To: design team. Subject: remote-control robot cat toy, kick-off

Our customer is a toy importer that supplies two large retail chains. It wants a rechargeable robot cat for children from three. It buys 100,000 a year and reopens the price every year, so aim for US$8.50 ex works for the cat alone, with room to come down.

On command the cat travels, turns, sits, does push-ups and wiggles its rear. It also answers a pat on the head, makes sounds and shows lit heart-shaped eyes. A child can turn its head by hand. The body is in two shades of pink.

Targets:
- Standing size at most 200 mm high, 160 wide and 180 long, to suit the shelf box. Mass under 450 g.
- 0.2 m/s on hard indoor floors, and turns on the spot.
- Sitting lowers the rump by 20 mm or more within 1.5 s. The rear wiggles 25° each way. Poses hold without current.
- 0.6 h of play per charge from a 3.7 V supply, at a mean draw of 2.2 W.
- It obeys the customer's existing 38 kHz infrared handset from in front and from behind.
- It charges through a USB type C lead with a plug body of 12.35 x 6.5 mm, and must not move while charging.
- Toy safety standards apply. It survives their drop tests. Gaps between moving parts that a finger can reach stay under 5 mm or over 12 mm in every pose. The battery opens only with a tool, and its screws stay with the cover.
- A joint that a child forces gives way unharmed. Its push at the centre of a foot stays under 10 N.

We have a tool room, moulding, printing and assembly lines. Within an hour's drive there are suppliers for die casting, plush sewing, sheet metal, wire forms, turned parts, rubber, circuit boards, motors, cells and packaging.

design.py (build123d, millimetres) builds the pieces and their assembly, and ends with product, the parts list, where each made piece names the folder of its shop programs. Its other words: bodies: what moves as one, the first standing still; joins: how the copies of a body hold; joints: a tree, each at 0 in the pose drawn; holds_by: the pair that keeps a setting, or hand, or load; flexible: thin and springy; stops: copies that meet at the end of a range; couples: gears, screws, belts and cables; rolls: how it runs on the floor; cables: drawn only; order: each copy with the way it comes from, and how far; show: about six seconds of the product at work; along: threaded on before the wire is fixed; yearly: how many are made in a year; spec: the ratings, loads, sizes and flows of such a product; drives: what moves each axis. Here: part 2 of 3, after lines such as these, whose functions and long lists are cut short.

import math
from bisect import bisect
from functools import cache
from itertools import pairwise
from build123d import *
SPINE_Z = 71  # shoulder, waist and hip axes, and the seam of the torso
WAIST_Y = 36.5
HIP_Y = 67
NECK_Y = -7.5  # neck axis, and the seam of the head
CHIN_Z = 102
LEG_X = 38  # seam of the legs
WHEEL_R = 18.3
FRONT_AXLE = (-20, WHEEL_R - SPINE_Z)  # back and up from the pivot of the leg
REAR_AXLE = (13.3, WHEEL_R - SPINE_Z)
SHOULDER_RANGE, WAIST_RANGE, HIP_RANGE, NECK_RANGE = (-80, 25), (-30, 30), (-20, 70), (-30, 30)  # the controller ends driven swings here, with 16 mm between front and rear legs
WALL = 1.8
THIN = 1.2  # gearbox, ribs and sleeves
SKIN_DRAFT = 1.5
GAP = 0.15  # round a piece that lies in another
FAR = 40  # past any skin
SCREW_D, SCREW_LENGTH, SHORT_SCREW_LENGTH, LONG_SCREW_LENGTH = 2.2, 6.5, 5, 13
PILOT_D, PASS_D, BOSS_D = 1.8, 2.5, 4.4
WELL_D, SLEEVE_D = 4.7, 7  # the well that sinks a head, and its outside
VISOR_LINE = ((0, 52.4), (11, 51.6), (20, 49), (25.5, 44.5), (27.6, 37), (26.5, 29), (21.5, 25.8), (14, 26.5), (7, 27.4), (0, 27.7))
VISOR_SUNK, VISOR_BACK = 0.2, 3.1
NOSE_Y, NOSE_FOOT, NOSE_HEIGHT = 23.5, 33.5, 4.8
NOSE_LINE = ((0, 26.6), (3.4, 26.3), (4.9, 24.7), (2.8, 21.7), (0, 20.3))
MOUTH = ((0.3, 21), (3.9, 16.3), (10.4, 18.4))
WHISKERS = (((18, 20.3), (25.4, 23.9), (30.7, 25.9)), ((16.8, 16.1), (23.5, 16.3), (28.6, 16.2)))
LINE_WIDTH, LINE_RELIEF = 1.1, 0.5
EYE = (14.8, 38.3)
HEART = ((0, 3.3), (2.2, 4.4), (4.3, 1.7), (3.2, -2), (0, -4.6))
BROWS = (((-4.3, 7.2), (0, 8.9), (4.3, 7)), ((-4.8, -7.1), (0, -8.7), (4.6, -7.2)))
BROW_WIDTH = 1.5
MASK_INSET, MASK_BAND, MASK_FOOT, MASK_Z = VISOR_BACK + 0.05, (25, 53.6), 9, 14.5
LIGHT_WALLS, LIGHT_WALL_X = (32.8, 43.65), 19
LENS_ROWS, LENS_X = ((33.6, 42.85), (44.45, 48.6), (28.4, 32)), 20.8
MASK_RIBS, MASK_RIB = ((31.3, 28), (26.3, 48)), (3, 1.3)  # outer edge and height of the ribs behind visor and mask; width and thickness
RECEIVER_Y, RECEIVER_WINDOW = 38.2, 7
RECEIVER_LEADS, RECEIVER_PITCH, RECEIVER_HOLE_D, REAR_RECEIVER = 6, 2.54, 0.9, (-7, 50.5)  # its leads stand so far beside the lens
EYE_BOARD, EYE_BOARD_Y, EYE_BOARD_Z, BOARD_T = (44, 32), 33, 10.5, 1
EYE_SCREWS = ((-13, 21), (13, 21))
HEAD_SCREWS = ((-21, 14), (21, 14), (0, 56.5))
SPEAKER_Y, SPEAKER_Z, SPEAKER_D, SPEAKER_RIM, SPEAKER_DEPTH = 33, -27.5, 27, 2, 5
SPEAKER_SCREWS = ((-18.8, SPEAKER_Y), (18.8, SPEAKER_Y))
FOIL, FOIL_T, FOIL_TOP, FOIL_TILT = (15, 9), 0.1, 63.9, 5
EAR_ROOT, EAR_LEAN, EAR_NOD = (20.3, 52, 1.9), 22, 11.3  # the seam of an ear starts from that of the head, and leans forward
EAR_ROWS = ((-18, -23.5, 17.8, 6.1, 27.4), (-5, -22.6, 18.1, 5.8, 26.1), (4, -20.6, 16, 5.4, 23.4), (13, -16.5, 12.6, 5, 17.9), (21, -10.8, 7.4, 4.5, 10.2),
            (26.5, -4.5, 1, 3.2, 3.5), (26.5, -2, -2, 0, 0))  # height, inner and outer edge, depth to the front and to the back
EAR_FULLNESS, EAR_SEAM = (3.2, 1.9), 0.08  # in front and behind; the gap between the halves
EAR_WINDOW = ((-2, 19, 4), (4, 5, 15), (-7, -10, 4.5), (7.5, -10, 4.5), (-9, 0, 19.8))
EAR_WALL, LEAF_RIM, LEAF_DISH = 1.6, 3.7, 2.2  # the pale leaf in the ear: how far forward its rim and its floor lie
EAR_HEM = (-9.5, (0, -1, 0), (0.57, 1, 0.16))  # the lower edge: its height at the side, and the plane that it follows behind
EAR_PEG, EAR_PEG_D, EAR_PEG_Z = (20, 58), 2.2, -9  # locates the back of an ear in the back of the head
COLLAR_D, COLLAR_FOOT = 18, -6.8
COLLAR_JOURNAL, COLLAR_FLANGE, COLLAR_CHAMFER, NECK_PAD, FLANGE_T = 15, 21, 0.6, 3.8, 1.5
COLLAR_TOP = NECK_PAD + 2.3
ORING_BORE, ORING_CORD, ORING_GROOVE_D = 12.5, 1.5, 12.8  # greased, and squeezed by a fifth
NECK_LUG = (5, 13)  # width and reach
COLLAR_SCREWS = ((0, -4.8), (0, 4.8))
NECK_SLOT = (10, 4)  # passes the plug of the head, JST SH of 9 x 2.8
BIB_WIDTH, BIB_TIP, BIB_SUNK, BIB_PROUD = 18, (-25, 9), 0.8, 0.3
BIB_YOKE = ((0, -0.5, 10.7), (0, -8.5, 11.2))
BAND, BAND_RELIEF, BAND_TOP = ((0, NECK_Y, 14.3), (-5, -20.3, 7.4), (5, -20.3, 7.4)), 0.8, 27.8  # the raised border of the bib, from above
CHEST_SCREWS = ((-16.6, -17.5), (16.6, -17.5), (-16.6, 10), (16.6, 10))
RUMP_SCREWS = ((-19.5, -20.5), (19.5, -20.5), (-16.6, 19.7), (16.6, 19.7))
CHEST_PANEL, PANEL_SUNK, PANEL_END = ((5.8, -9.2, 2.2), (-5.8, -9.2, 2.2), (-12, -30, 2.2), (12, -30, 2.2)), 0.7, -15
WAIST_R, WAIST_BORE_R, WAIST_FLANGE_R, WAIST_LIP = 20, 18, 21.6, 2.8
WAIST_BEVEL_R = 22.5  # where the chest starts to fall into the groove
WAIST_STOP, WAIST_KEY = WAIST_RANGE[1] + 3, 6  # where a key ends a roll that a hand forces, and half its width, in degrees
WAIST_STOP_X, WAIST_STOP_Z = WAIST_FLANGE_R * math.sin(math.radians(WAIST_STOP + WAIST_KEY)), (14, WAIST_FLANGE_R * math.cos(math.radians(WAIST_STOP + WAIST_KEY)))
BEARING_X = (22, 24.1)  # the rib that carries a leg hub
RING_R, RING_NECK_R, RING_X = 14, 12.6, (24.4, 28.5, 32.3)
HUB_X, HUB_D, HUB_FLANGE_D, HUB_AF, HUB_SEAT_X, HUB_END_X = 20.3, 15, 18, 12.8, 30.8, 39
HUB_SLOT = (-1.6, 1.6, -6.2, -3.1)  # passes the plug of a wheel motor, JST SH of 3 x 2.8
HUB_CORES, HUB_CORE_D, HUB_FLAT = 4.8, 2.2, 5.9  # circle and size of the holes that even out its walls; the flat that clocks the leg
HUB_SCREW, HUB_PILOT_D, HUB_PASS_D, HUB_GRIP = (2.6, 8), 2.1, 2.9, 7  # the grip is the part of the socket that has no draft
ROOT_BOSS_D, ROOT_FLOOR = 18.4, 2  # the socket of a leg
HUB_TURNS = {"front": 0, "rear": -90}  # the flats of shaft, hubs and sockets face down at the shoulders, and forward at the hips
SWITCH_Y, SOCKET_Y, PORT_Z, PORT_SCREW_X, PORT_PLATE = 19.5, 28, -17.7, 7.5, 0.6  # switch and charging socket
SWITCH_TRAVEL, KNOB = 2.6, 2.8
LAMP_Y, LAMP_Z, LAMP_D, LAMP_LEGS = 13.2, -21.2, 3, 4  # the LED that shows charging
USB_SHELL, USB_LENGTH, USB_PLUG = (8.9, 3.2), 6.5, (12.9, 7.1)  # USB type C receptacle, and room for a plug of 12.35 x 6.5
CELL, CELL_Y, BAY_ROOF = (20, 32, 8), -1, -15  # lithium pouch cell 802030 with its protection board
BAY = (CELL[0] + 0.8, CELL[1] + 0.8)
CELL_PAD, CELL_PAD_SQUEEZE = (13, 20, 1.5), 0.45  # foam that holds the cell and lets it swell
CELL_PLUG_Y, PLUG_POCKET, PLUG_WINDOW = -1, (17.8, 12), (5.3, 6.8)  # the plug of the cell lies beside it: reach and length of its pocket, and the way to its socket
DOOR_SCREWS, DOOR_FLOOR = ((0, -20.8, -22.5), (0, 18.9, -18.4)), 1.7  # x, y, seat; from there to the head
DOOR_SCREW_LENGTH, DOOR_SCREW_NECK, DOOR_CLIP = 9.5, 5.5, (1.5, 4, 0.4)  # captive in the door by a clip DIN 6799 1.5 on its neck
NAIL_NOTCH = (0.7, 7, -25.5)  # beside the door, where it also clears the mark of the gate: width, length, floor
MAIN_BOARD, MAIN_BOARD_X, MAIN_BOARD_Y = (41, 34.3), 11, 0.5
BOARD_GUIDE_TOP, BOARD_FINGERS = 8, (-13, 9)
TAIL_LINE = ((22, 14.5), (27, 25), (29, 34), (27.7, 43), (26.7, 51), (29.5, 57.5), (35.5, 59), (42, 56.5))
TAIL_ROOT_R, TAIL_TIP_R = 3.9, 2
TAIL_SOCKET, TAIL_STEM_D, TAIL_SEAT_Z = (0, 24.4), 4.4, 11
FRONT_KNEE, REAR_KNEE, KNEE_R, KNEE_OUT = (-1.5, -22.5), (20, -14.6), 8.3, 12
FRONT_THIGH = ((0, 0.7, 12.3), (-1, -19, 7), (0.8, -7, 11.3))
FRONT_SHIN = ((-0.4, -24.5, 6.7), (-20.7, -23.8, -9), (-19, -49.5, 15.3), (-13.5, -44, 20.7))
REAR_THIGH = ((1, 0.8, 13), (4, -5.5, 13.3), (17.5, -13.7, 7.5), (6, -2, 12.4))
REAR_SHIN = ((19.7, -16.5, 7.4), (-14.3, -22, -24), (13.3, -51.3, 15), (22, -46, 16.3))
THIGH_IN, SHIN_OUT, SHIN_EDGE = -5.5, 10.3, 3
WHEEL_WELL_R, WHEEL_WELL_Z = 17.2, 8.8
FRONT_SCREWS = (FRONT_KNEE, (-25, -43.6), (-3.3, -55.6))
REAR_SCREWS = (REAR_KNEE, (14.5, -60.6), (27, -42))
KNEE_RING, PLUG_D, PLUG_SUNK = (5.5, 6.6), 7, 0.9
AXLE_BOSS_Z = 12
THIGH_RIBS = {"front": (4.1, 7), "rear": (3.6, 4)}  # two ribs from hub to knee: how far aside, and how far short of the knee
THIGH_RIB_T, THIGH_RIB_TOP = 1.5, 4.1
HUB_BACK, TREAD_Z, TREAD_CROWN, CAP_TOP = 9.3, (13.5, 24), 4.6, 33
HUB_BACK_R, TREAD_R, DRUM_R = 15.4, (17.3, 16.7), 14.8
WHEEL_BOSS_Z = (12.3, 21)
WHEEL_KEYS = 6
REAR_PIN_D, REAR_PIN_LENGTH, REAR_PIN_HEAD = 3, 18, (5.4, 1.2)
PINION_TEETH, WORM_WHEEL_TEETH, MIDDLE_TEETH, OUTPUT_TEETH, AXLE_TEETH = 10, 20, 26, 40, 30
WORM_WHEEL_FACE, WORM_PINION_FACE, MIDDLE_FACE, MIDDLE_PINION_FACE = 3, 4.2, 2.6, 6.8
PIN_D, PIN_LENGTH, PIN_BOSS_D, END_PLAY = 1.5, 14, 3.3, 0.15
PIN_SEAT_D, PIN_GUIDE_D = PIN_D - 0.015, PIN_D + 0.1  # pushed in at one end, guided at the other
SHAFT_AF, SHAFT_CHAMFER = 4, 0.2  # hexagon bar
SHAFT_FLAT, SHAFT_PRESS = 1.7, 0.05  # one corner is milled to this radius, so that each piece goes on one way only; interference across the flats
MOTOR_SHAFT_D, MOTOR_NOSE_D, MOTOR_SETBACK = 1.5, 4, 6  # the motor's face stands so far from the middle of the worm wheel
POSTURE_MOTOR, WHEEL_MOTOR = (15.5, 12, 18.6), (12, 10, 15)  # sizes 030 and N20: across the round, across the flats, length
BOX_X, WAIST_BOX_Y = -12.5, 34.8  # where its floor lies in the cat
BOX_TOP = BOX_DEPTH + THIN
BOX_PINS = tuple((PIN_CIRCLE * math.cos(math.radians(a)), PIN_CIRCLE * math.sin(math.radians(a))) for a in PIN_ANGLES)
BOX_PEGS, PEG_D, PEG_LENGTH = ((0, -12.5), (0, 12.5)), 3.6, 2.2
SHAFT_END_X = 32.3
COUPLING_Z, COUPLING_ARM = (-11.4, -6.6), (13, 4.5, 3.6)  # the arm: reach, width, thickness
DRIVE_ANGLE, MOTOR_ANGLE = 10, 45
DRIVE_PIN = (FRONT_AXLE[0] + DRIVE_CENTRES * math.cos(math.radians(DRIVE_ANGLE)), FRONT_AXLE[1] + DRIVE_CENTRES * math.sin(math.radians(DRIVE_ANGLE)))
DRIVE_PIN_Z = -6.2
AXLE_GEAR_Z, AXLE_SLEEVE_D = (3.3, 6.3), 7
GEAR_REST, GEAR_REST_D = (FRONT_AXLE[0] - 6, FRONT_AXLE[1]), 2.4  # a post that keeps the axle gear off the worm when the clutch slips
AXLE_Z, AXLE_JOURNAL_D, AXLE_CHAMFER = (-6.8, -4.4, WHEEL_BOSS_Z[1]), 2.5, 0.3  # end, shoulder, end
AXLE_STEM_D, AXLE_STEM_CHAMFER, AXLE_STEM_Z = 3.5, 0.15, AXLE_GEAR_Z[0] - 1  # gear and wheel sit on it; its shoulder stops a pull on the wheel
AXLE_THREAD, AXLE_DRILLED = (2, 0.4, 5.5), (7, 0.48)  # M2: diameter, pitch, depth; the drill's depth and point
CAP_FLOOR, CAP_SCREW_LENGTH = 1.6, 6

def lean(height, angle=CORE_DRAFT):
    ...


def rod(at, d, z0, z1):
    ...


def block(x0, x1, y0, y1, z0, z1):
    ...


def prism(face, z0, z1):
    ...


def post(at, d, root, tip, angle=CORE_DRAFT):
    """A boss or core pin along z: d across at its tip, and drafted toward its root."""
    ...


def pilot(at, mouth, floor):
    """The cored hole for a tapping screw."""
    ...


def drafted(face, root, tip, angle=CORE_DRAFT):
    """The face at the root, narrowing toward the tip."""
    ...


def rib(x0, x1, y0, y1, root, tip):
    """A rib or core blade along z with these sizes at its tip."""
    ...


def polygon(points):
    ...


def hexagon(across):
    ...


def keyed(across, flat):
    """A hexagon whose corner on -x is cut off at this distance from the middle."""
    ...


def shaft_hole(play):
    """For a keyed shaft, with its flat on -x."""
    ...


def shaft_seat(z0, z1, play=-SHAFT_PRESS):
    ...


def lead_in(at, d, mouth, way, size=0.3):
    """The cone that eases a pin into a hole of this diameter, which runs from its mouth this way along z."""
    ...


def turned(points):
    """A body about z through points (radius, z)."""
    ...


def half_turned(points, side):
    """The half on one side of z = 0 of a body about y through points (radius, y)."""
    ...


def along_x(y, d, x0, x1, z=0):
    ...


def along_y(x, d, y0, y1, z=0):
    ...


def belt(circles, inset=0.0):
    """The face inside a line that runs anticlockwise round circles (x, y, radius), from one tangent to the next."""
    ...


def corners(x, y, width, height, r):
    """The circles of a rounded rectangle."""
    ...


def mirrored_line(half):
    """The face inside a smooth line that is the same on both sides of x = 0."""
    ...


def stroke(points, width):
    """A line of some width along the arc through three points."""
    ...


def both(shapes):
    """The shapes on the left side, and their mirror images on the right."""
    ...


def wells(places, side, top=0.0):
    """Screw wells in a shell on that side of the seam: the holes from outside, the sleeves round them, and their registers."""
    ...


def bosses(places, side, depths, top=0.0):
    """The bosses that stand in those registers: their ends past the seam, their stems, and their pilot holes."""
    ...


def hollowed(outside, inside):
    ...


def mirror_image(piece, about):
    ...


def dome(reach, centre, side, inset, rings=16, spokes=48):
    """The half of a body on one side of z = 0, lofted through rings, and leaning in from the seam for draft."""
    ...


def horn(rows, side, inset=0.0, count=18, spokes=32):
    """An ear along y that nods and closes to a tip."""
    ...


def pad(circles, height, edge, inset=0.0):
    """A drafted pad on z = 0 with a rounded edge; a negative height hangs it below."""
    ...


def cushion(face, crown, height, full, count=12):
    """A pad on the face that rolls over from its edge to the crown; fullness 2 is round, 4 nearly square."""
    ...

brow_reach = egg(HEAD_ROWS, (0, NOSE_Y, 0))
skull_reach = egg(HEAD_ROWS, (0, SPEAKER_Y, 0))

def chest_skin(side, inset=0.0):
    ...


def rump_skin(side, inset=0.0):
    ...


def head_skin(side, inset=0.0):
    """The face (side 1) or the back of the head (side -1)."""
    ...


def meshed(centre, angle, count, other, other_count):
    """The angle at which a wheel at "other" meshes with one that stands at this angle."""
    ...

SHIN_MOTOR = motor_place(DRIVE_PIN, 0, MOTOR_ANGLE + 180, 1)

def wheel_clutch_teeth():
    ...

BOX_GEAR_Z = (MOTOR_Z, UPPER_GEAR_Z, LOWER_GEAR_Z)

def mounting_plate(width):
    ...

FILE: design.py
def make_charging_socket():
    width, height = USB_SHELL
    with BuildPart() as socket:
        add(mounting_plate(5.4))
        add(prism(belt(corners(0, 0, width, height, 1.3)), -USB_LENGTH, 1))
        add(prism(belt(corners(0, 0, 8.4, 2.6, 1.1)), -USB_LENGTH, -0.3), mode=Mode.SUBTRACT)
        add(block(-3.35, 3.35, -0.35, 0.35, -4.8, 0))
        add([block(x - 0.6, x + 0.6, -0.2, 0.2, 1, 2.2) for x in (-2, 2)])
    return socket.part


# ======== Legs and wheels; z points out from the seam of a left leg ========

KEY_DOWN = Rot(0, 0, 90)  # turns a flat from -x to -y, where left and right legs have it alike


def hub_taper(flat, z0, z1, play=0.0):
    """The slow taper of the hub's hexagon, between two heights."""
    less = lean(z0 - (HUB_SEAT_X - LEG_X)) - play / 2
    return KEY_DOWN * drafted(keyed(HUB_AF - 2 * less, flat - less), z0, z1)


def make_leg_hub():
    """Pressed on the cross shaft, and runs in the torso. A screw draws the leg tight on its tapered hexagon."""
    foot, seat, end, socket = (x - LEG_X for x in (HUB_X, HUB_SEAT_X, HUB_END_X, SHAFT_END_X))
    corner, web, entry = HUB_AF / math.sqrt(3), (foot + end) / 2, socket - HUB_GRIP - foot
    with BuildPart() as hub:
        add(hub_taper(HUB_FLAT, seat, end))
        add(turned([(0, seat), (corner + 1, seat), (corner + 1, end - 1.6), (corner - 0.6, end), (0, end)]), mode=Mode.INTERSECT)
        add(rod((0, 0), HUB_FLANGE_D, foot, foot + FLANGE_T))
        add(post((0, 0), HUB_D - lean(2 * (seat - foot)) + 0.05, foot + FLANGE_T, seat))
        for mouth, floor in ((foot, web - FLANGE_T / 2), (end, web + FLANGE_T / 2)):
            add([Rot(0, 0, turn) * post((HUB_CORES, 0), HUB_CORE_D, mouth, floor) for turn in range(-30, 270, 60)], mode=Mode.SUBTRACT)
        add(KEY_DOWN * shaft_seat(socket - HUB_GRIP, socket), mode=Mode.SUBTRACT)
        add([KEY_DOWN * drafted(shaft_hole(2 * lean(entry) - SHAFT_PRESS), foot, foot + entry), lead_in((0, 0), SHAFT_AF, foot, 1, 0.5)], mode=Mode.SUBTRACT)
        add(post((0, 0), HUB_PILOT_D - 2 * lean(end - socket), end, socket - 0.5), mode=Mode.SUBTRACT)
        add(rib(*HUB_SLOT, foot, end), mode=Mode.SUBTRACT)
    return hub.part


def make_leg_ring():
    skirt, bend, face = (x - LEG_X for x in RING_X)
    web = HUB_SEAT_X - LEG_X
    with BuildPart() as ring:
        add(turned([(0, face), (RING_NECK_R, face), (RING_R, bend), (RING_R + 0.1, skirt), (RING_R - 1.3, skirt), (RING_R - 1.4, bend - 0.3), (RING_NECK_R - 0.9, web), (0, web)]))
        add(KEY_DOWN * prism(hexagon(HUB_AF + GAP), web, face), mode=Mode.SUBTRACT)
    return ring.part


def make_knee_plug():
    with BuildPart() as plug:
        with BuildSketch(Plane.XZ):
            with BuildLine():
                Polyline((0, PLUG_SUNK + 0.9), (0, 0), (PLUG_D / 2, 0), (PLUG_D / 2, PLUG_SUNK + 0.1))
                TangentArc((0, PLUG_SUNK + 0.9), (PLUG_D / 2, PLUG_SUNK + 0.1), tangent=(1, 0))
            make_face()
        revolve()
    return plug.part


LEGS = {  # thigh: outline, crown, height, fullness; shin: outline, inner face; knee: place, inner face; axle; screws and where their bosses meet
    "front": ((FRONT_THIGH, (0, -4), 7.8, 3.6), (FRONT_SHIN, -8.4), (FRONT_KNEE, -9), FRONT_AXLE, (FRONT_SCREWS, -1.8)),
    "rear": ((REAR_THIGH, (6.5, -4.5), 10, 2.6), (REAR_SHIN, -6.4), (REAR_KNEE, -7), REAR_AXLE, (REAR_SCREWS, -0.6)),
}


def leg_body(leg, side, inset):
    """Thigh, knee and shin on one side of the seam."""
    (thigh, crown, height, full), (shin, shin_in), (knee, knee_in), axle, _ = LEGS[leg]
    r = KNEE_R - inset
    with BuildPart() as body:
        if side > 0:
            top = KNEE_OUT - 1.3 * inset
            add(cushion(belt(thigh, inset), crown, height - inset, full))
            add(pad(shin, SHIN_OUT, SHIN_EDGE, inset))
            add(post(axle, 2 * (WHEEL_WELL_R + inset), FAR, WHEEL_WELL_Z - inset), mode=Mode.SUBTRACT)
            add(Pos(knee) * turned([(0, 0), (r, 0), (r - 0.25, top - 1.6), (r - 0.9, top), (0, top)]))
        else:
            add(pad(thigh, THIGH_IN, 1, inset))
            add(pad(shin, shin_in, SHIN_EDGE - 0.5, inset))
            add(Pos(knee) * turned([(0, 0), (r, 0), (r - 0.25, knee_in + inset + 0.4), (r - 0.6, knee_in + inset), (0, knee_in + inset)]))
    return body.part


def motor_cradle(side):
    """Walls that hold the wheel motor by its nose and tail, and pads on its flat."""
    _, flats, length = WHEEL_MOTOR
    place = Pos(SHIN_MOTOR.origin) * Rot(0, 0, MOTOR_ANGLE)
    walls = [rib(x, x + THIN, -half, half, side * 12, 0).cut(along_x(0, MOTOR_NOSE_D + 0.1, x - 1, x + 3)) for x, half in ((-THIN - 0.15, 3.6), (length + 0.15, 2.3))]
    return [place * wall for wall in (*walls, *(rib(x, x + THIN, -3, 3, side * 12, side * (flats / 2 + 0.05)) for x in (3, length - 4)))]


@cache
def leg_cover_forms(leg):
    """The outer half of a leg."""
    _, _, (knee, _), axle, (screws, top) = LEGS[leg]
    ends, stems, pilots = bosses(screws, 1, (KNEE_OUT - 2.6, *[WHEEL_WELL_Z - WALL] * 2), top)
    pin_boss = WORM_WHEEL_FACE / 2 + WORM_PINION_FACE + END_PLAY
    with BuildPart() as outside:
        add(leg_body(leg, 1, 0))
        add(ends)
        add(post(axle, 10 if leg == "front" else 6.6, WHEEL_WELL_Z - 1, AXLE_BOSS_Z))
        add(Pos(knee) * turned([(KNEE_RING[0], KNEE_OUT), (KNEE_RING[0] + 0.2, KNEE_OUT - 0.5), (KNEE_RING[1] - 0.2, KNEE_OUT - 0.5), (KNEE_RING[1], KNEE_OUT)]), mode=Mode.SUBTRACT)
        add(rod(knee, PLUG_D + 0.1, KNEE_OUT - PLUG_SUNK, KNEE_OUT), mode=Mode.SUBTRACT)
    with BuildPart() as inside:
        add(leg_body(leg, 1, WALL))
        add(stems, mode=Mode.SUBTRACT)
        if leg == "front":
            add(motor_cradle(1), mode=Mode.SUBTRACT)
            add(post(axle, 10, FAR, AXLE_GEAR_Z[1] + END_PLAY), mode=Mode.SUBTRACT)
            add(post(DRIVE_PIN, PIN_BOSS_D, FAR, pin_boss), mode=Mode.SUBTRACT)
            add(post(axle, AXLE_SLEEVE_D + 0.15, AXLE_GEAR_Z[1], AXLE_BOSS_Z + 0.5))
            add([rod(DRIVE_PIN, PIN_GUIDE_D, 1, DRIVE_PIN_Z + PIN_LENGTH + 0.05), lead_in(DRIVE_PIN, PIN_GUIDE_D, pin_boss, 1)])
        else:
            add(post(axle, 6.6, FAR, 2), mode=Mode.SUBTRACT)
            add(rod(axle, REAR_PIN_D - 0.04, 1, AXLE_BOSS_Z + 0.5))
        add(pilots)
    return outside.part, inside.part


@cache
def leg_frame_forms(leg):
    """The inner half of a leg, which sits on the hub."""
    _, (_, shin_in), (knee, knee_in), axle, (screws, top) = LEGS[leg]
    holes, sleeves, registers = wells(screws, -1, top)
    floor, to_knee = HUB_END_X - LEG_X, Rot(0, 0, math.degrees(math.atan2(knee[1], knee[0])))
    aside, short = THIGH_RIBS[leg]
    ribs = [to_knee * rib(-3, math.hypot(*knee) - short, y - THIGH_RIB_T / 2, y + THIGH_RIB_T / 2, knee_in, THIGH_RIB_TOP) for y in (-aside, aside)]
    boss = post((0, 0), ROOT_BOSS_D, THIGH_IN, floor + ROOT_FLOOR)
    if leg == "front":
        ribs.append(post(GEAR_REST, GEAR_REST_D, shin_in, AXLE_GEAR_Z[0] - END_PLAY))
    with BuildPart() as outside:
        add(leg_body(leg, -1, 0))
        add([piece.split(Plane.XY.offset(-1)) for piece in (*ribs, boss)])
        add(rod(knee, 2 * KNEE_RING[0] + 1, knee_in, knee_in + 0.5), mode=Mode.SUBTRACT)
        add(holes, mode=Mode.SUBTRACT)
        add([Rot(0, 0, HUB_TURNS[leg]) * hub_taper(0.15 - HUB_SLOT[2], THIGH_IN, floor, -0.03), lead_in((0, 0), HUB_AF, THIGH_IN, 1, 0.5)], mode=Mode.SUBTRACT)
        add(rod((0, 0), HUB_PASS_D, floor, floor + ROOT_FLOOR), mode=Mode.SUBTRACT)
        if leg == "front":
            add(block(*HUB_SLOT, floor, floor + ROOT_FLOOR), mode=Mode.SUBTRACT)
    with BuildPart() as inside:
        add(leg_body(leg, -1, WALL))
        add([*sleeves, *ribs, boss], mode=Mode.SUBTRACT)
        if leg == "front":
            add(motor_cradle(-1), mode=Mode.SUBTRACT)
            add(post(axle, 5.4, -FAR, AXLE_Z[1] - END_PLAY), mode=Mode.SUBTRACT)
            add(post(DRIVE_PIN, PIN_BOSS_D, -FAR, -WORM_WHEEL_FACE / 2 - END_PLAY), mode=Mode.SUBTRACT)
            add([rod(axle, AXLE_JOURNAL_D + 0.15, AXLE_Z[0] - 0.3, -1), lead_in(axle, AXLE_JOURNAL_D + 0.15, AXLE_Z[1] - END_PLAY, -1)])
            add(rod(DRIVE_PIN, PIN_SEAT_D, DRIVE_PIN_Z, -1))
        add([register & block(-FAR, FAR, -2 * FAR, FAR, -FAR, 0) for register in registers])
    return outside.part, inside.part


@cache
def make_left_front_leg_cover():
    return hollowed(*leg_cover_forms("front"))


@cache
def make_left_front_leg_frame():
    return hollowed(*leg_frame_forms("front"))


@cache
def make_left_rear_leg_cover():
    return hollowed(*leg_cover_forms("rear"))


@cache
def make_left_rear_leg_frame():
    return hollowed(*leg_frame_forms("rear"))


def make_right_front_leg_cover():
    return mirror_image(make_left_front_leg_cover(), Plane.XY)


def make_right_front_leg_frame():
    return mirror_image(make_left_front_leg_frame(), Plane.XY)


def make_right_rear_leg_cover():
    return mirror_image(make_left_rear_leg_cover(), Plane.XY)


def make_right_rear_leg_frame():
    return mirror_image(make_left_rear_leg_frame(), Plane.XY)


def tread_keys(more):
    return [Rot(0, 0, 360 * k / WHEEL_KEYS) * rib(DRUM_R - 0.5, DRUM_R + 0.7 + more, -0.8 - more, 0.8 + more, *TREAD_Z) for k in range(WHEEL_KEYS)]


def wheel_drum(bore):
    """A cup that opens outward, with a keyed seat for the tread."""
    (low, high), (foot, top), wall = TREAD_Z, WHEEL_BOSS_Z, 1.5
    with BuildPart() as drum:
        add(turned([(0, foot), (5.5, foot), (5.7, HUB_BACK), (HUB_BACK_R, HUB_BACK), (TREAD_R[0] - 0.6, low - 2), (TREAD_R[0] - 0.1, low), (DRUM_R + lean(high - low, 1), low), (DRUM_R, high),
                    (DRUM_R - wall, high), (DRUM_R - wall - 0.15, HUB_BACK + wall), (7.1, HUB_BACK + wall), (6.9, foot + wall), (3.9, foot + wall), (3.8, top), (0, top)]))
        add(tread_keys(0))
        add(bore, mode=Mode.SUBTRACT)
    return drum.part


def make_front_wheel_hub():
    return wheel_drum([post((0, 0), AXLE_STEM_D + GAP, *WHEEL_BOSS_Z[::-1]), *wheel_clutch_teeth()])


def make_rear_wheel_hub():
    return wheel_drum(rod((0, 0), REAR_PIN_D + 0.2, *WHEEL_BOSS_Z))


def make_tread():
    low, high = TREAD_Z
    with BuildPart() as tread:
        with BuildSketch(Plane.XZ):
            with BuildLine():
                crown = (WHEEL_R, low + TREAD_CROWN)
                TangentArc(crown, (TREAD_R[0], low), tangent=(0, -1))
                TangentArc(crown, (TREAD_R[1], high), tangent=(0, 1))
                Polyline((TREAD_R[0], low), (DRUM_R + lean(high - low, 1), low), (DRUM_R, high), (TREAD_R[1], high))
            make_face()
        revolve()
        add(tread_keys(0.05), mode=Mode.SUBTRACT)
    return tread.part


def cap_dome():
    """The dome, with a skirt that centres it in the drum."""
    rim, r, skirt = TREAD_Z[1], TREAD_R[1], DRUM_R - 1.66
    with BuildPart() as cap:
        with BuildSketch(Plane.XZ):
            with BuildLine():
                TangentArc((0, CAP_TOP), (r - 0.1, rim + 0.5), tangent=(1, 0))
                TangentArc((0, CAP_TOP - WALL), (skirt - 1.3, rim + 2.7), tangent=(1, 0))
                Polyline((r - 0.1, rim + 0.5), (r - 0.05, rim), (skirt, rim), (skirt - 0.05, rim - 2.5), (skirt - 0.3, rim - 3), (skirt - 1.2, rim - 3), (skirt - 1.3, rim + 2.7))
                Line((0, CAP_TOP), (0, CAP_TOP - WALL))
            make_face()
        revolve()
    return cap.part


def make_rear_wheel_cap():
    return cap_dome()


def make_front_wheel_cap():
    foot = WHEEL_BOSS_Z[1]
    with BuildPart() as cap:
        add(cap_dome())
        add(post((0, 0), SLEEVE_D, CAP_TOP - 1, foot))
        add(post((0, 0), WELL_D - 0.3, CAP_TOP, foot + CAP_FLOOR), mode=Mode.SUBTRACT)
        Hole(AXLE_THREAD[0] / 2 + 0.15)
    return cap.part


# ======== Torso; z = 0 is the seam ========

def leg_bearings(side):
    """The ribs that carry the leg hubs, and the half bores for hubs and rings."""
    inner, outer = BEARING_X
    wall = rib(inner, outer, -RING_R - 2.5, RING_R + 2.5, side * FAR, 0)
    recess = along_x(0, 2 * RING_R + 0.8, outer, FAR).cut(wall)
    return both([wall]), both([along_x(0, HUB_D + 0.25, inner - 1, FAR).fuse(recess)])


def waist_keep(y, way, slope):
    """All that lies on one side of a shallow cone, which passes through y at the radius of the waist journal."""
    return Rot(-90, 0, 0) * turned([(0, y - slope * WAIST_R), (2 * FAR, y + slope * (2 * FAR - WAIST_R)), (2 * FAR, y + way * 100), (0, y + way * 100)])


def bib_field(grow):
    """The U on the throat, and the yoke round the neck."""
    r = BIB_WIDTH / 2 + grow
    tongue = Pos(0, *BIB_TIP) * Rot(45, 0, 0) * prism(belt(((0, BIB_WIDTH / 2, r), (0, 20, r + 0.6))), -4, 12)
    return tongue.fuse(prism(belt(BIB_YOKE, -grow), 20, FAR))


COLLAR_SEAT = CHIN_Z + COLLAR_FOOT - SPINE_Z


@cache
def chest_forms(side):
    journal, lip_end = WAIST_R - GAP, WAIST_Y + WAIST_LIP + 0.25
    spigot = [(0, WAIST_Y - 1), (journal, WAIST_Y - 1), (journal, lip_end), (WAIST_FLANGE_R, lip_end + 0.15), (WAIST_FLANGE_R, lip_end + 1.5), (0, lip_end + 2.2)]
    ribs, bores = leg_bearings(side)
    peg, floor, lid = BOX_PEGS[1][1], BOX_X - 0.1, BOX_X + BOX_TOP + 0.1
    holes, sleeves, registers = wells(CHEST_SCREWS, -1)
    ends, stems, pilots = bosses(CHEST_SCREWS, 1, (11, 11, 17, 17))
    ports = [(x, y) for y in (SWITCH_Y, SOCKET_Y) for x in (-PORT_SCREW_X, PORT_SCREW_X)]
    with BuildPart() as outside:
        add(chest_skin(side))
        if side > 0:
            add(chest_skin(1, -BAND_RELIEF) & drafted(belt(BAND), 1, BAND_TOP, SKIN_DRAFT))
        add(waist_keep(WAIST_Y + 0.2, -1, -0.1), mode=Mode.INTERSECT)
        add(waist_keep(WAIST_Y + WAIST_BEVEL_R - WAIST_R, -1, -1), mode=Mode.INTERSECT)
        add(half_turned(spigot, side))
        if side > 0:
            flank = [Vector(WAIST_STOP_X, z).rotate(Axis.Z, WAIST_STOP) for z in WAIST_STOP_Z]
            add(Plane.XZ * prism(polygon([*flank, *((-p.X, p.Y) for p in flank[::-1])]), 0.5 - WAIST_Y, -0.5 - lip_end))  # the key that stops the waist
            add(bib_field(GAP / 2).cut(chest_skin(1, BIB_SUNK)), mode=Mode.SUBTRACT)
            add(post((0, NECK_Y), COLLAR_D + GAP, FAR, COLLAR_SEAT), mode=Mode.SUBTRACT)
            add([rod((x, y + NECK_Y), PASS_D, COLLAR_SEAT - 2, COLLAR_SEAT + 1) for x, y in COLLAR_SCREWS], mode=Mode.SUBTRACT)
            add(prism(belt(corners(0, NECK_Y, *NECK_SLOT, 1)), COLLAR_SEAT - 2, COLLAR_SEAT + 1), mode=Mode.SUBTRACT)
            add(ends)
        else:
            add((Plane.XZ * prism(belt(CHEST_PANEL), -PANEL_END, FAR)).cut(chest_skin(-1, PANEL_SUNK)), mode=Mode.SUBTRACT)
            add(holes, mode=Mode.SUBTRACT)
            add(prism(belt(corners(0, SWITCH_Y, KNOB + SWITCH_TRAVEL + 0.8, KNOB + 0.8, 0.5)), -FAR, PORT_Z), mode=Mode.SUBTRACT)
            add(prism(belt(corners(0, SOCKET_Y, USB_SHELL[0] + 0.4, USB_SHELL[1] + 0.4, 1.4)), -FAR, PORT_Z), mode=Mode.SUBTRACT)
            add(prism(belt(corners(0, SOCKET_Y, *USB_PLUG, 1.5)), -FAR, PORT_Z - USB_LENGTH + 0.1), mode=Mode.SUBTRACT)
            add(rod((0, LAMP_Y), LAMP_D + 0.1, -FAR, LAMP_Z), mode=Mode.SUBTRACT)
    with BuildPart() as inside:
        add(chest_skin(side, WALL + 0.1 * (side > 0)))
        add(waist_keep(WAIST_BOX_Y + 0.25, -1, -0.09), mode=Mode.INTERSECT)
        add(half_turned([(0, WAIST_Y - 4), (WAIST_BORE_R, WAIST_Y - 4), (WAIST_BORE_R, lip_end + 4), (0, lip_end + 4)], side))
        add(ribs, mode=Mode.SUBTRACT)
        add(bores)
        fork = rib(floor - 1.8, floor, -4.2, 4.2, side * FAR, side * (peg - 2))  # takes a peg of the shoulder gearbox
        add(fork.cut(rib(floor - 3, floor + 1, -PEG_D / 2 - 0.03, PEG_D / 2 + 0.03, 0, side * (peg + PEG_D / 2 + 0.1))), mode=Mode.SUBTRACT)
        add(rib(lid, lid + 1.4, -5, 0, side * FAR, side * 15), mode=Mode.SUBTRACT)
        web = rib(peg - 3.5, WAIST_BORE_R + 1, WAIST_BOX_Y + 0.2, WAIST_BOX_Y + 2, side * WAIST_BORE_R, 0)  # takes a peg of the waist gearbox
        add(both([web.cut(along_y(peg, PEG_D + 0.1, WAIST_BOX_Y - 1, WAIST_BOX_Y + 3))]), mode=Mode.SUBTRACT)
        waist_lid = WAIST_BOX_Y - BOX_TOP - 0.15
        if side > 0:
            add(rib(4, 9, waist_lid - 1.4, waist_lid, FAR, 14), mode=Mode.SUBTRACT)
            add(post((0, NECK_Y), COLLAR_D + 3, FAR, COLLAR_SEAT - FLANGE_T), mode=Mode.SUBTRACT)
            add(stems, mode=Mode.SUBTRACT)
            add(pilots)
        else:
            add(rib(-19, -15.5, waist_lid - 2.4, waist_lid, -FAR, -5), mode=Mode.SUBTRACT)
            add(sleeves, mode=Mode.SUBTRACT)
            add(registers)
            add(prism(belt(corners(0, SOCKET_Y, *USB_PLUG, 1.5), -THIN), -FAR, PORT_Z - USB_LENGTH + 0.1 + THIN), mode=Mode.SUBTRACT)
            add([*(post(at, BOSS_D, -FAR, PORT_Z) for at in ports), post((0, LAMP_Y), LAMP_D + 2.4, -FAR, LAMP_Z - 1)], mode=Mode.SUBTRACT)
            add([pilot(at, PORT_Z + 0.5, PORT_Z + PORT_PLATE - SHORT_SCREW_LENGTH - 0.5) for at in ports])
    return outside.part, inside.part


def make_chest_top():
    return hollowed(*chest_forms(1))


def make_chest_bottom():
    return hollowed(*chest_forms(-1))


@cache
def bib_forms():
    with BuildPart() as outside:
        add(chest_skin(1, -BIB_PROUD))
        add(bib_field(-GAP / 2), mode=Mode.INTERSECT)
        add(rod((0, NECK_Y), COLLAR_D + 0.3, 0, FAR), mode=Mode.SUBTRACT)
    return outside.part, chest_skin(1, BIB_SUNK - 0.03)


def make_bib():
    return hollowed(*bib_forms())


def bay_outlines(grow):
    """The bay of the cell, and the pocket of its plug."""
    reach, length = PLUG_POCKET
    return belt(corners(0, CELL_Y, *BAY, 1.5), -grow), belt(corners(reach / 2, CELL_PLUG_Y, reach, length, 1.5), -grow)


def bay(grow, root, tip):
    return [drafted(face, root, tip) for face in bay_outlines(grow + lean(tip - root))]


def door_ear(screw, grow):
    """From a screw of the door into the bay."""
    x, y, _ = screw
    return belt(((x, y, 3.4), (x, 0.6 * y, 3.4)), -grow)


def door_ears(grow):
    return [drafted(door_ear(screw, grow + lean(FAR + screw[2])), -FAR, screw[2] + grow) for screw in DOOR_SCREWS]

def board_slot(y0, y1, floor, mouth):
    """A drafted slot for the edge of the main board, which flares at its mouth."""
    half, flare, way = BOARD_T / 2 + 0.12, 1, math.copysign(1, mouth - floor)
    throat = mouth - way * 1.8
    levels = ((floor, half), (throat, half + lean(throat - floor)), (mouth, half + flare), (mouth + way, half + flare))
    return Solid.make_loft([Pos(MAIN_BOARD_X + BOARD_T / 2, (y0 + y1) / 2, z) * Wire.make_rect(2 * x, abs(y1 - y0) + 2 * lean(z - floor)) for z, x in levels], ruled=True)


MAIN_BOARD_Z = BAY_ROOF + THIN - 0.1


@cache
def rump_forms(side):
    waist = WAIST_Y - HIP_Y
    ribs, bores = leg_bearings(side)
    floor, lid = BOX_X - 0.28, BOX_X + BOX_TOP + 0.1
    reach, width, thickness = COUPLING_ARM
    arm_end = WAIST_BOX_Y - COUPLING_Z[0] - HIP_Y
    holes, sleeves, registers = wells(RUMP_SCREWS, -1)
    ends, stems, pilots = bosses(RUMP_SCREWS, 1, (13, 13, 15, 15))
    board_top, cheeks = MAIN_BOARD_Z + MAIN_BOARD[1], (MAIN_BOARD_X - 1.4, MAIN_BOARD_X + BOARD_T + 1.4)
    edges = [(MAIN_BOARD_Y + way * (MAIN_BOARD[0] / 2 + GAP), way) for way in (-1, 1)]
    guides = [rib(*cheeks, y - way * 1.5, y + way * THIN, -FAR, BOARD_GUIDE_TOP).cut(board_slot(y, y - way * 3, MAIN_BOARD_Z, BOARD_GUIDE_TOP)) for y, way in edges]
    tip = DOOR_SCREW_LENGTH - DOOR_FLOOR + 0.6  # from a seat of the door to the floor of its screw's hole
    with BuildPart() as outside:
        add(rump_skin(side))
        add(waist_keep(waist + 0.4, 1, 0.07), mode=Mode.INTERSECT)
        if side > 0:
            add(ends)
            add([post(TAIL_SOCKET, TAIL_STEM_D + 0.05, FAR, TAIL_SEAT_Z), rod(TAIL_SOCKET, PASS_D, TAIL_SEAT_Z - FLANGE_T - 0.5, TAIL_SEAT_Z)], mode=Mode.SUBTRACT)
        else:
            add(holes, mode=Mode.SUBTRACT)
            add([guide.split(Plane.XY.offset(-1)) for guide in guides])
            add([*bay(0, -FAR, BAY_ROOF), *door_ears(0)], mode=Mode.SUBTRACT)
            add(rib(-BAY[0] / 2 - NAIL_NOTCH[0], 0, CELL_Y - NAIL_NOTCH[1] / 2, CELL_Y + NAIL_NOTCH[1] / 2, -FAR, NAIL_NOTCH[2]), mode=Mode.SUBTRACT)
            add(prism(belt(corners(MAIN_BOARD_X + BOARD_T + PLUG_WINDOW[0] / 2, CELL_PLUG_Y, *PLUG_WINDOW, 0.5)), BAY_ROOF - 1, MAIN_BOARD_Z + 0.5), mode=Mode.SUBTRACT)
            for x, y, seat in DOOR_SCREWS:
                add([pilot((x, y), seat, seat + tip), post((x, y), SCREW_D + 0.1, seat - 0.5, seat + DOOR_SCREW_NECK - DOOR_FLOOR)], mode=Mode.SUBTRACT)
    with BuildPart() as inside:
        add(rump_skin(side, WALL))
        add(waist_keep(waist + WAIST_LIP, 1, 0.08), mode=Mode.INTERSECT)
        add(half_turned([(0, waist - 3), (WAIST_R, waist - 3), (WAIST_R, waist + 6), (0, waist + 6)], side))
        add(ribs, mode=Mode.SUBTRACT)
        add(bores)
        for _, y in BOX_PEGS:
            add(rib(floor - 1.8, floor, y - 3, y + 3, side * FAR, 0).cut(along_x(y, PEG_D + 0.1, floor - 3, floor + 1)), mode=Mode.SUBTRACT)
        fork = rib(-width / 2 - 2.2, width / 2 + 2.2, arm_end - thickness + 0.5, arm_end + 1.4, side * FAR, side * (reach - 4.5))  # closed behind the coupling
        add(fork.cut(rib(-width / 2 - 0.08, width / 2 + 0.08, arm_end - 6, arm_end + GAP, 0, side * (reach + 0.2))), mode=Mode.SUBTRACT)
        if side > 0:
            sweep = half_turned([(0, waist - 2), (WAIST_FLANGE_R + 0.25, waist - 2), (WAIST_FLANGE_R + 0.25, waist + WAIST_LIP + 0.5), (0, waist + WAIST_LIP + 0.5)], 1)
            add(sweep & drafted(Pos(0, waist) * Face.make_rect(2 * WAIST_STOP_X, 12), WAIST_STOP_Z[0], FAR))  # room for the key on the chest
            add(rib(lid, lid + 1.4, -10, -5, FAR, 13), mode=Mode.SUBTRACT)
            for y in BOARD_FINGERS:
                add(rib(*cheeks, y - 1, y + 1, FAR, board_top - 2.8).cut(board_slot(y - 2, y + 2, board_top + 0.1, board_top - 2.8)), mode=Mode.SUBTRACT)
            add(post(TAIL_SOCKET, TAIL_STEM_D + 2.6, FAR, TAIL_SEAT_Z - FLANGE_T), mode=Mode.SUBTRACT)
            add(stems, mode=Mode.SUBTRACT)
            add(pilots)
        else:
            add([*bay(THIN, -FAR, MAIN_BOARD_Z), *door_ears(THIN), *guides], mode=Mode.SUBTRACT)
            add([post((x, y), BOSS_D, -FAR, seat + tip + 0.9) for x, y, seat in DOOR_SCREWS], mode=Mode.SUBTRACT)
            add(rib(-1.9, 1.9, *(y for _, y, _ in DOOR_SCREWS), -FAR, MAIN_BOARD_Z), mode=Mode.SUBTRACT)
            add(rib(lid, lid + 1.4, 0, 5, BAY_ROOF + 0.5, -9), mode=Mode.SUBTRACT)
            add(sleeves, mode=Mode.SUBTRACT)
            add(registers)
    return outside.part, inside.part


def make_rump_top():
    return hollowed(*rump_forms(1))


def make_rump_bottom():
    return hollowed(*rump_forms(-1))


@cache
def door_forms():
    with BuildPart() as outline:
        add([*(prism(face, -FAR, BAY_ROOF) for face in bay_outlines(-GAP)), *(prism(door_ear(screw, -0.2), -FAR, screw[2]) for screw in DOOR_SCREWS)])
    with BuildPart() as outside:
        add(rump_skin(-1))
        add(outline.part, mode=Mode.INTERSECT)
        for x, y, seat in DOOR_SCREWS:
            add([post((x, y), WELL_D - 0.3, -FAR, seat - DOOR_FLOOR), rod((x, y), SCREW_D + 0.15, -FAR, seat)], mode=Mode.SUBTRACT)
    with BuildPart() as inside:
        add(rump_skin(-1, WALL - 0.2))
        add([post((x, y), SLEEVE_D - 0.2, -FAR, seat) for x, y, seat in DOOR_SCREWS], mode=Mode.SUBTRACT)
        add([rod((x, y), DOOR_CLIP[1] + 0.3, seat - DOOR_CLIP[2] - 0.1, seat + 1) for x, y, seat in DOOR_SCREWS])
        add([rib(x - THIN / 2, x + THIN / 2, CELL_Y - 9, CELL_Y + 9, -FAR, BAY_ROOF - CELL[2] - CELL_PAD[2] + CELL_PAD_SQUEEZE) for x in (-5, 5)], mode=Mode.SUBTRACT)
    return outside.part, inside.part


def make_battery_door():
    return hollowed(*door_forms())


def make_tail():
    """TPE of 90 Shore A. A screw from inside the rump runs through its stem and 4 mm into its root."""
    path = Edge.make_spline([Vector(0, y, z) for y, z in TAIL_LINE])
    r, count, tip = TAIL_STEM_D / 2, 24, TAIL_SEAT_Z - FLANGE_T + LONG_SCREW_LENGTH
    radius = lambda t: TAIL_ROOT_R - (TAIL_ROOT_R - TAIL_TIP_R) * t ** 1.3
    with BuildPart() as tail:
        add(Solid.make_loft([Wire.make_circle(radius(k / count), Plane(path @ (k / count), x_dir=(1, 0, 0), z_dir=path % (k / count))) for k in range(count + 1)]))
        add(rump_skin(1, -0.03), mode=Mode.SUBTRACT)
        add(Pos(path @ 0.995) * Rot(0, 90, 0) * Solid.make_sphere(TAIL_TIP_R + 0.15))
        add(Pos(TAIL_SOCKET) * turned([(0, TAIL_SEAT_Z), (r - 0.3, TAIL_SEAT_Z), (r, TAIL_SEAT_Z + 0.3), (r, tip - 1.5), (0, tip)]))
        add(pilot(TAIL_SOCKET, TAIL_SEAT_Z, tip + 0.5), mode=Mode.SUBTRACT)
    return tail.part


def main_board_outline():
    """x runs back from the hip shaft and y up; the top corners follow the back."""
    width, height = MAIN_BOARD
    left, right, low, high = MAIN_BOARD_Y - width / 2, MAIN_BOARD_Y + width / 2, MAIN_BOARD_Z, MAIN_BOARD_Z + height
    return [(left, low), (-14, low), (-13, low + 3), (-7, low + 3), (-6, low), (right - 3, low), (right, low + 3), (right, high - 7), (right - 5, high), (left + 1.5, high), (left, high - 1.5)]


SHAFT_HOLE_D = 6


def make_main_board():
    with BuildPart() as board:
        with BuildSketch():
            Polygon(*main_board_outline(), align=None)
            Circle(SHAFT_HOLE_D / 2, mode=Mode.SUBTRACT)
        extrude(amount=BOARD_T)
    return board.part


# ======== Head; y is up from the chin, and z forward from the seam ========

def make_neck_collar():
    """Screwed to the chest; the head turns on its journal, braked by an O-ring. Its z is up from the chin."""
    r, journal, groove = COLLAR_D / 2, COLLAR_JOURNAL / 2, ORING_GROOVE_D / 2
    top, low, high = COLLAR_TOP, NECK_PAD / 2 - 1, NECK_PAD / 2 + 1
    with BuildPart() as core:
        add(turned([(0, COLLAR_FOOT), (r - 1.5, COLLAR_FOOT), (r - 1.65, -1.5), (groove - 1.3, -1.5), (groove - 1.4, top), (0, top)]))
        add([post(at, BOSS_D, top, COLLAR_FOOT).fuse(rib(-0.7, 0.7, at[1], 2 * at[1], top, COLLAR_FOOT)) for at in COLLAR_SCREWS], mode=Mode.SUBTRACT)
    with BuildPart() as collar:
        add(turned([(0, COLLAR_FOOT), (r - lean(COLLAR_FOOT), COLLAR_FOOT), (r, -COLLAR_CHAMFER), (r - 1.5 * COLLAR_CHAMFER, 0), (journal, 0), (journal, low), (groove, low), (groove, high), (journal, high),
                    (journal, NECK_PAD + 0.1), (COLLAR_FLANGE / 2, NECK_PAD + 0.1), (COLLAR_FLANGE / 2, top), (0, top)]))
        add(block(-NECK_LUG[0] / 2, NECK_LUG[0] / 2, -NECK_LUG[1], -r, NECK_PAD + 0.1, top))
        add(core.part, mode=Mode.SUBTRACT)
        add([pilot(at, COLLAR_FOOT, -0.6) for at in COLLAR_SCREWS], mode=Mode.SUBTRACT)
    return collar.part


EAR_FLAT = Pos(*EAR_ROOT[:2]) * Rot(0, 0, -EAR_LEAN)
EAR_TILT = Pos(0, 0, EAR_ROOT[2]) * Rot(EAR_NOD, 0, 0)
FOIL_PAD = Pos(0, FOIL_TOP, 0) * Rot(FOIL_TILT, 0, 0)
FOIL_PLACE = FOIL_PAD * Pos(0, 0, FOIL[1] / 2 + 0.5) * Rot(90, 0, 0)


def ear_leaf(inset):
    """The pale, dished middle of the left ear, which stands on the face shell."""
    tilt = lambda forward: EAR_TILT * Pos(0, 0, forward)
    with BuildPart() as leaf:
        add(drafted(belt(EAR_WINDOW, GAP / 2 + inset), 0, 14))
        add(tilt(LEAF_DISH - inset if inset else LEAF_RIM) * block(-FAR, FAR, -FAR, FAR, 0, FAR), mode=Mode.SUBTRACT)
        if not inset:
            add(tilt(0) * drafted(belt(EAR_WINDOW, 0.9), LEAF_RIM + 0.2, LEAF_DISH, 35), mode=Mode.SUBTRACT)
    return EAR_FLAT * leaf.part


def neck_seat(side):
    """The pad inside a head shell that runs on the collar, and its half bore."""
    return rib(-COLLAR_FLANGE / 2 - 1.5, COLLAR_FLANGE / 2 + 1.5, -5, NECK_PAD - 0.15, side * FAR, 0), along_y(0, COLLAR_JOURNAL + 0.15, -1, NECK_PAD + 1)


def neck_boss(side):
    return half_turned([(0, -0.1), (COLLAR_D / 2 + 0.5, 0.15), (COLLAR_D / 2 + 1.3, 1.6), (0, 1.6)], side)


def visor_window(inset):
    """Narrows toward the front, so that the visor goes in from behind."""
    half_width, top, bottom = max(x for x, _ in VISOR_LINE), VISOR_LINE[0][1], min(y for _, y in VISOR_LINE)
    middle = (top + bottom) / 2
    line = lambda less: mirrored_line([(x * (1 - less / half_width), middle + (y - middle) * (1 - less / (top - middle))) for x, y in VISOR_LINE]).outer_wire()
    return Solid.make_loft([Pos(0, 0, z) * line(inset + way * 0.3) for z, way in ((5, -1), (FAR, 1))], ruled=True)


@cache
def face_shell_forms():
    ends, stems, pilots = bosses(HEAD_SCREWS, 1, (19, 19, 19))
    seat, bore = neck_seat(1)
    turn = math.radians(NECK_RANGE[1])
    stop = NECK_LUG[0] / 2 * math.cos(turn) + NECK_LUG[1] * math.sin(turn) + 0.2
    lines = both([prism(stroke(points, LINE_WIDTH), 8, FAR) for points in (MOUTH, *WHISKERS)])
    nose = lambda inset: Pos(0, 0, NOSE_FOOT - inset) * cushion(mirrored_line(NOSE_LINE), (0, NOSE_Y + 0.7), NOSE_HEIGHT, 2.8)
    with BuildPart() as outside:
        add(head_skin(1))
        add(head_skin(1, -LINE_RELIEF) & Compound(lines[0].fuse(*lines[1:]).solids()))
        add(nose(0))
        add(both([ear_leaf(0)]))
        add([neck_boss(1), *ends])
    with BuildPart() as inside:
        add(head_skin(1, WALL))
        add([visor_window(0), *both([ear_leaf(EAR_WALL)])])
        add(post((0, NOSE_Y + 0.4), 2.6, NOSE_FOOT - 2, NOSE_FOOT + 2.4))
        add(seat, mode=Mode.SUBTRACT)
        add(both([rib(stop, stop + 2, 0, COLLAR_TOP, FAR, COLLAR_FLANGE / 2 - 2.2)]), mode=Mode.SUBTRACT)  # stops of the neck
        add(bore)
        add(FOIL_PAD * rib(-FOIL[0] / 2 - 0.5, FOIL[0] / 2 + 0.5, -1, 3, 22, -3).split(Plane.ZX), mode=Mode.SUBTRACT)
        add([*stems, *(post(at, BOSS_D, FAR, MASK_Z + FLANGE_T) for at in EYE_SCREWS)], mode=Mode.SUBTRACT)
        add([*pilots, *(pilot(at, MASK_Z + 1, 31) for at in EYE_SCREWS)])
    return outside.part, inside.part


def make_face_shell():
    return hollowed(*face_shell_forms())


@cache
def head_back_forms():
    holes, sleeves, registers = wells(HEAD_SCREWS, -1)
    seat, bore = neck_seat(-1)
    centre, (width, thickness) = (0, SPEAKER_Y), MASK_RIB
    backing = [rib(x - width, x, y - thickness / 2, y + thickness / 2, -FAR, MASK_FOOT - 0.05) for x, y in MASK_RIBS]  # takes a push on the visor
    webs = [rib(x - 1, FAR, y - thickness / 2, y + thickness / 2, -FAR, 0) for x, y in MASK_RIBS]
    sound = [centre, *(tuple(Vector(centre) + Vector(r, 0).rotate(Axis.Z, 360 * k / count))[:2] for r, count in ((4.4, 6), (8.8, 12)) for k in range(count))]
    with BuildPart() as outside:
        add(head_skin(-1))
        add([neck_boss(-1), *both([piece.split(Plane.XY.offset(-1)) for piece in backing])])
        add([*holes, *(rod(at, 2, -FAR, SPEAKER_Z - 1) for at in sound)], mode=Mode.SUBTRACT)
        add(both([post(EAR_PEG, EAR_PEG_D + 0.2, -FAR, EAR_PEG_Z + 0.5)]), mode=Mode.SUBTRACT)
    with BuildPart() as inside:
        add(head_skin(-1, WALL))
        add(seat, mode=Mode.SUBTRACT)
        add(bore)
        add(both([*backing, *webs, post(EAR_PEG, EAR_PEG_D + 2.4, -FAR, EAR_PEG_Z + 2)]), mode=Mode.SUBTRACT)
        ring = post(centre, SPEAKER_D + 2.6, -FAR, SPEAKER_Z + 1.5, SKIN_DRAFT).cut(rod(centre, SPEAKER_D + 0.3, SPEAKER_Z, 0), post(centre, SPEAKER_D - 2.4, SPEAKER_Z, -FAR, SKIN_DRAFT))
        add([ring, *sleeves, *(post(at, BOSS_D, -FAR, SPEAKER_Z + SPEAKER_DEPTH) for at in SPEAKER_SCREWS)], mode=Mode.SUBTRACT)
        add([*registers, *(pilot(at, SPEAKER_Z + SPEAKER_DEPTH + 0.5, SPEAKER_Z - 0.7) for at in SPEAKER_SCREWS)])
    return outside.part, inside.part


def make_head_back():
    return hollowed(*head_back_forms())


def make_speaker_clamp():
    with BuildPart() as clamp:
        extrude(belt(tuple((x, 0, 3.5) for x, _ in SPEAKER_SCREWS)), WALL)
        with Locations(*((x, 0) for x, _ in SPEAKER_SCREWS)):
            Hole(PASS_D / 2)
    return clamp.part


def ear_seam(side):
    """The plane on which the front (side 1) or the back of the left ear ends, facing into that half."""
    seam = Plane(EAR_FLAT * EAR_TILT)
    return Plane(seam.origin + seam.z_dir * side * EAR_SEAM / 2, z_dir=seam.z_dir * side)


@cache
def ear_forms(side):
    """A half of the left ear. Each is cemented to its own shell, so that the head still opens."""
    level, point, normal = EAR_HEM
    skull = dome(skull_reach, (0, SPEAKER_Y, 0), -1, -0.08)
    with BuildPart() as outside:
        add(EAR_FLAT * horn(EAR_ROWS, side))
        split(bisect_by=Plane(EAR_FLAT * Plane((0, level, 0), z_dir=(0, 1, -side * 0.03)).location))
        if side < 0:
            split(bisect_by=Plane(EAR_FLAT * Plane(point, z_dir=normal).location))
        split(bisect_by=ear_seam(side))
    with BuildPart() as inside:
        add(EAR_FLAT * horn(EAR_ROWS, side, EAR_WALL))
        add(EAR_FLAT * drafted(belt(EAR_WINDOW), 0, 14) if side > 0 else EAR_FLAT * prism(belt(EAR_WINDOW), -0.1, 14))
        if side > 0:
            add(dome(brow_reach, (0, NOSE_Y, 0), 1, -0.08))
        else:
            add(skull.fuse(Solid.extrude(skull.faces().sort_by(Axis.Z)[-1], (0, 0, 14))))
            add(post(EAR_PEG, EAR_PEG_D, -FAR, EAR_PEG_Z), mode=Mode.SUBTRACT)
    return outside.part, inside.part


@cache
def make_left_ear():
    return hollowed(*ear_forms(1))


@cache
def make_left_ear_back():
    return hollowed(*ear_forms(-1))


def make_right_ear():
    return mirror_image(make_left_ear(), Plane.YZ)


def make_right_ear_back():
    return mirror_image(make_left_ear_back(), Plane.YZ)


def mask_band():
    low, high = MASK_BAND
    return drafted(Pos(0, (low + high) / 2) * Face.make_rect(2 * FAR, high - low), MASK_FOOT, FAR)


@cache
def visor_forms():
    with BuildPart() as outside:
        add(head_skin(1, VISOR_SUNK) & visor_window(GAP))
        add(head_skin(1, WALL + 0.03) & mask_band())
    with BuildPart() as inside:
        add(head_skin(1, VISOR_BACK))
    return outside.part, inside.part


def make_visor():
    return hollowed(*visor_forms())


def eye_openings(inset=0.0):
    """The left heart, and the arcs above and below it."""
    half = Edge.make_spline([Vector(p) * (1 - inset / HEART[0][1]) for p in HEART])
    heart = Face(Wire([half, half.mirror(Plane.YZ)]))
    return [Pos(EYE) * face for face in (heart, *(stroke(points, BROW_WIDTH - 2 * inset) for points in BROWS))]


@cache
def eye_mask_forms():
    """A black sheet behind the visor; walls keep the light of hearts and arcs apart, and two lugs take the screws of the board."""
    lugs = [prism(belt(((x, y, 3), (x, MASK_BAND[0] - 1.6, 3))), MASK_Z, MASK_Z + FLANGE_T).fuse(post((x, y), 4.8, MASK_Z, EYE_BOARD_Z + BOARD_T)) for x, y in EYE_SCREWS]
    with BuildPart() as outside:
        add(head_skin(1, MASK_INSET))
        add(mask_band(), mode=Mode.INTERSECT)
        add(lugs)
        add([*both([prism(face, 0, FAR) for face in eye_openings()]), rod((0, RECEIVER_Y), RECEIVER_WINDOW, 0, FAR)], mode=Mode.SUBTRACT)
    with BuildPart() as inside:
        add(head_skin(1, MASK_INSET + THIN))
        add([rib(-LIGHT_WALL_X, LIGHT_WALL_X, y - 0.55, y + 0.55, FAR - 8, MASK_Z) for y in LIGHT_WALLS], mode=Mode.SUBTRACT)
        add([rib(-LIGHT_WALL_X, LIGHT_WALL_X, MASK_BAND[0] - 1, MASK_BAND[0] + 1.4, FAR, MASK_Z), *lugs], mode=Mode.SUBTRACT)
        add([post(at, PASS_D - 0.1, 0, MASK_Z + FLANGE_T + 0.5) for at in EYE_SCREWS])
    return outside.part, inside.part


def make_eye_mask():
    return hollowed(*eye_mask_forms())


@cache
def lens_forms(k):
    """A tinted strip behind the mask, which fills one row of its openings."""
    low, high = LENS_ROWS[k]
    with BuildPart() as outside:
        add(head_skin(1, MASK_INSET + THIN + 0.03) & prism(belt(corners(0, (low + high) / 2, 2 * LENS_X, high - low, 0.5)), 0, FAR))
        add([head_skin(1, MASK_INSET) & window for window in both([prism(eye_openings(GAP / 2)[k], 0, FAR)])])
        add(rod((0, RECEIVER_Y), RECEIVER_WINDOW, 0, FAR), mode=Mode.SUBTRACT)
    return outside.part, head_skin(1, MASK_INSET + 2 * THIN)


def make_heart_lens():
    return hollowed(*lens_forms(0))


def make_upper_arc_lens():
    return hollowed(*lens_forms(1))


def make_lower_arc_lens():
    return hollowed(*lens_forms(2))


def eye_board_outline():
    width, height = EYE_BOARD
    x, low, high = width / 2, EYE_BOARD_Y - height / 2, EYE_BOARD_Y + height / 2
    return [(2 - x, low), (x - 2, low), (x, low + 2), (x, high - 4), (x - 3, high), (3 - x, high), (-x, high - 4), (-x, low + 2)]


# One receiver looks out through the visor
RECEIVERS = (Pos(0, RECEIVER_Y, BOARD_T), Pos(REAR_RECEIVER) * Rot(0, 0, -90) * Rot(180, 0, 0))


def receiver_holes(place):
    """For pins 1 to 3: output, ground, supply."""
    return [tuple((place * Pos(RECEIVER_LEADS, y)).position)[:2] for y in (-RECEIVER_PITCH, 0, RECEIVER_PITCH)]


def make_eye_board():
    with BuildPart() as board:
        with BuildSketch():
            Polygon(*eye_board_outline(), align=None)
            with Locations(*EYE_SCREWS):
                Circle(PASS_D / 2, mode=Mode.SUBTRACT)
            with Locations(*(at for place in RECEIVERS for at in receiver_holes(place))):
                Circle(RECEIVER_HOLE_D / 2, mode=Mode.SUBTRACT)
        extrude(amount=BOARD_T)
    return board.part


def make_touch_foil():
    """Self-adhesive copper, stuck under the crown."""
    with BuildPart() as foil:
        with BuildSketch():
            Rectangle(*FOIL)
        extrude(amount=FOIL_T)
    return foil.part


# ======== Where the pieces lie ========

FLIP = Rot(0, 180, 0)
CHEST, RUMP, NECK = Pos(0, 0, SPINE_Z), Pos(0, HIP_Y, SPINE_Z), Pos(0, NECK_Y, CHIN_Z)
HEAD = NECK * Plane.XZ.location
MAIN_BOARD_PLACE = RUMP * Pos(MAIN_BOARD_X, 0, 0) * Plane.YZ.location
SWITCH, SOCKET = (CHEST * Pos(0, y, PORT_Z) for y in (SWITCH_Y, SOCKET_Y))
LAMP = CHEST * Pos(0, LAMP_Y, LAMP_Z) * FLIP
DOOR_SEATS = [RUMP * Pos(screw) * FLIP for screw in DOOR_SCREWS]

AXES = ("shoulder", "waist", "hip")
BOXES = (Plane((BOX_X, 0, SPINE_Z), (0, -1, 0), (1, 0, 0)).location, Plane((0, WAIST_BOX_Y, SPINE_Z), (0, 0, 1), (0, -1, 0)).location,
         Plane((BOX_X, HIP_Y, SPINE_Z), (0, 0, 1), (1, 0, 0)).location)
SHAFTS = [box * Rot(0, 0, -90) for box in BOXES]  # each flat faces away from the lugs of its sensor, whose wiper then stands in the middle
LOWER_ANGLE = meshed((0, 0), 0, OUTPUT_TEETH, BOX_PINS[2], PINION_TEETH)
UPPER_ANGLE = meshed(BOX_PINS[2], LOWER_ANGLE, MIDDLE_TEETH, BOX_PINS[1], PINION_TEETH)
BOX_WHEEL_ANGLE = meshed(BOX_PINS[1], UPPER_ANGLE, MIDDLE_TEETH, BOX_PINS[0], PINION_TEETH)
BOX_GEARS = [Pos(*at, z) * Rot(0, 0, angle) for at, z, angle in zip(BOX_PINS, BOX_GEAR_Z, (BOX_WHEEL_ANGLE, UPPER_ANGLE, LOWER_ANGLE))]

LEG_NAMES = ("left front", "right front", "left rear", "right rear")
SEAMS = [Pos(side * LEG_X, y, SPINE_Z) * Plane.YZ.location for y in (0, HIP_Y) for side in (1, -1)]
SHIN_WHEEL_ANGLE = meshed(FRONT_AXLE, 0, AXLE_TEETH, DRIVE_PIN, PINION_TEETH)


def on_leg(k, at=(0, 0), z=0, angle=0):
    """A place on a leg, with z pointing out."""
    return SEAMS[k] * Pos(at) * Rot(0, 0, angle) * (FLIP if k % 2 else Pos()) * Pos(0, 0, z)


HUBS = [on_leg(k, angle=HUB_TURNS[leg.split()[1]]) for k, leg in enumerate(LEG_NAMES)]
WHEELS = [on_leg(k, axle) for k, axle in enumerate((FRONT_AXLE, FRONT_AXLE, REAR_AXLE, REAR_AXLE))]
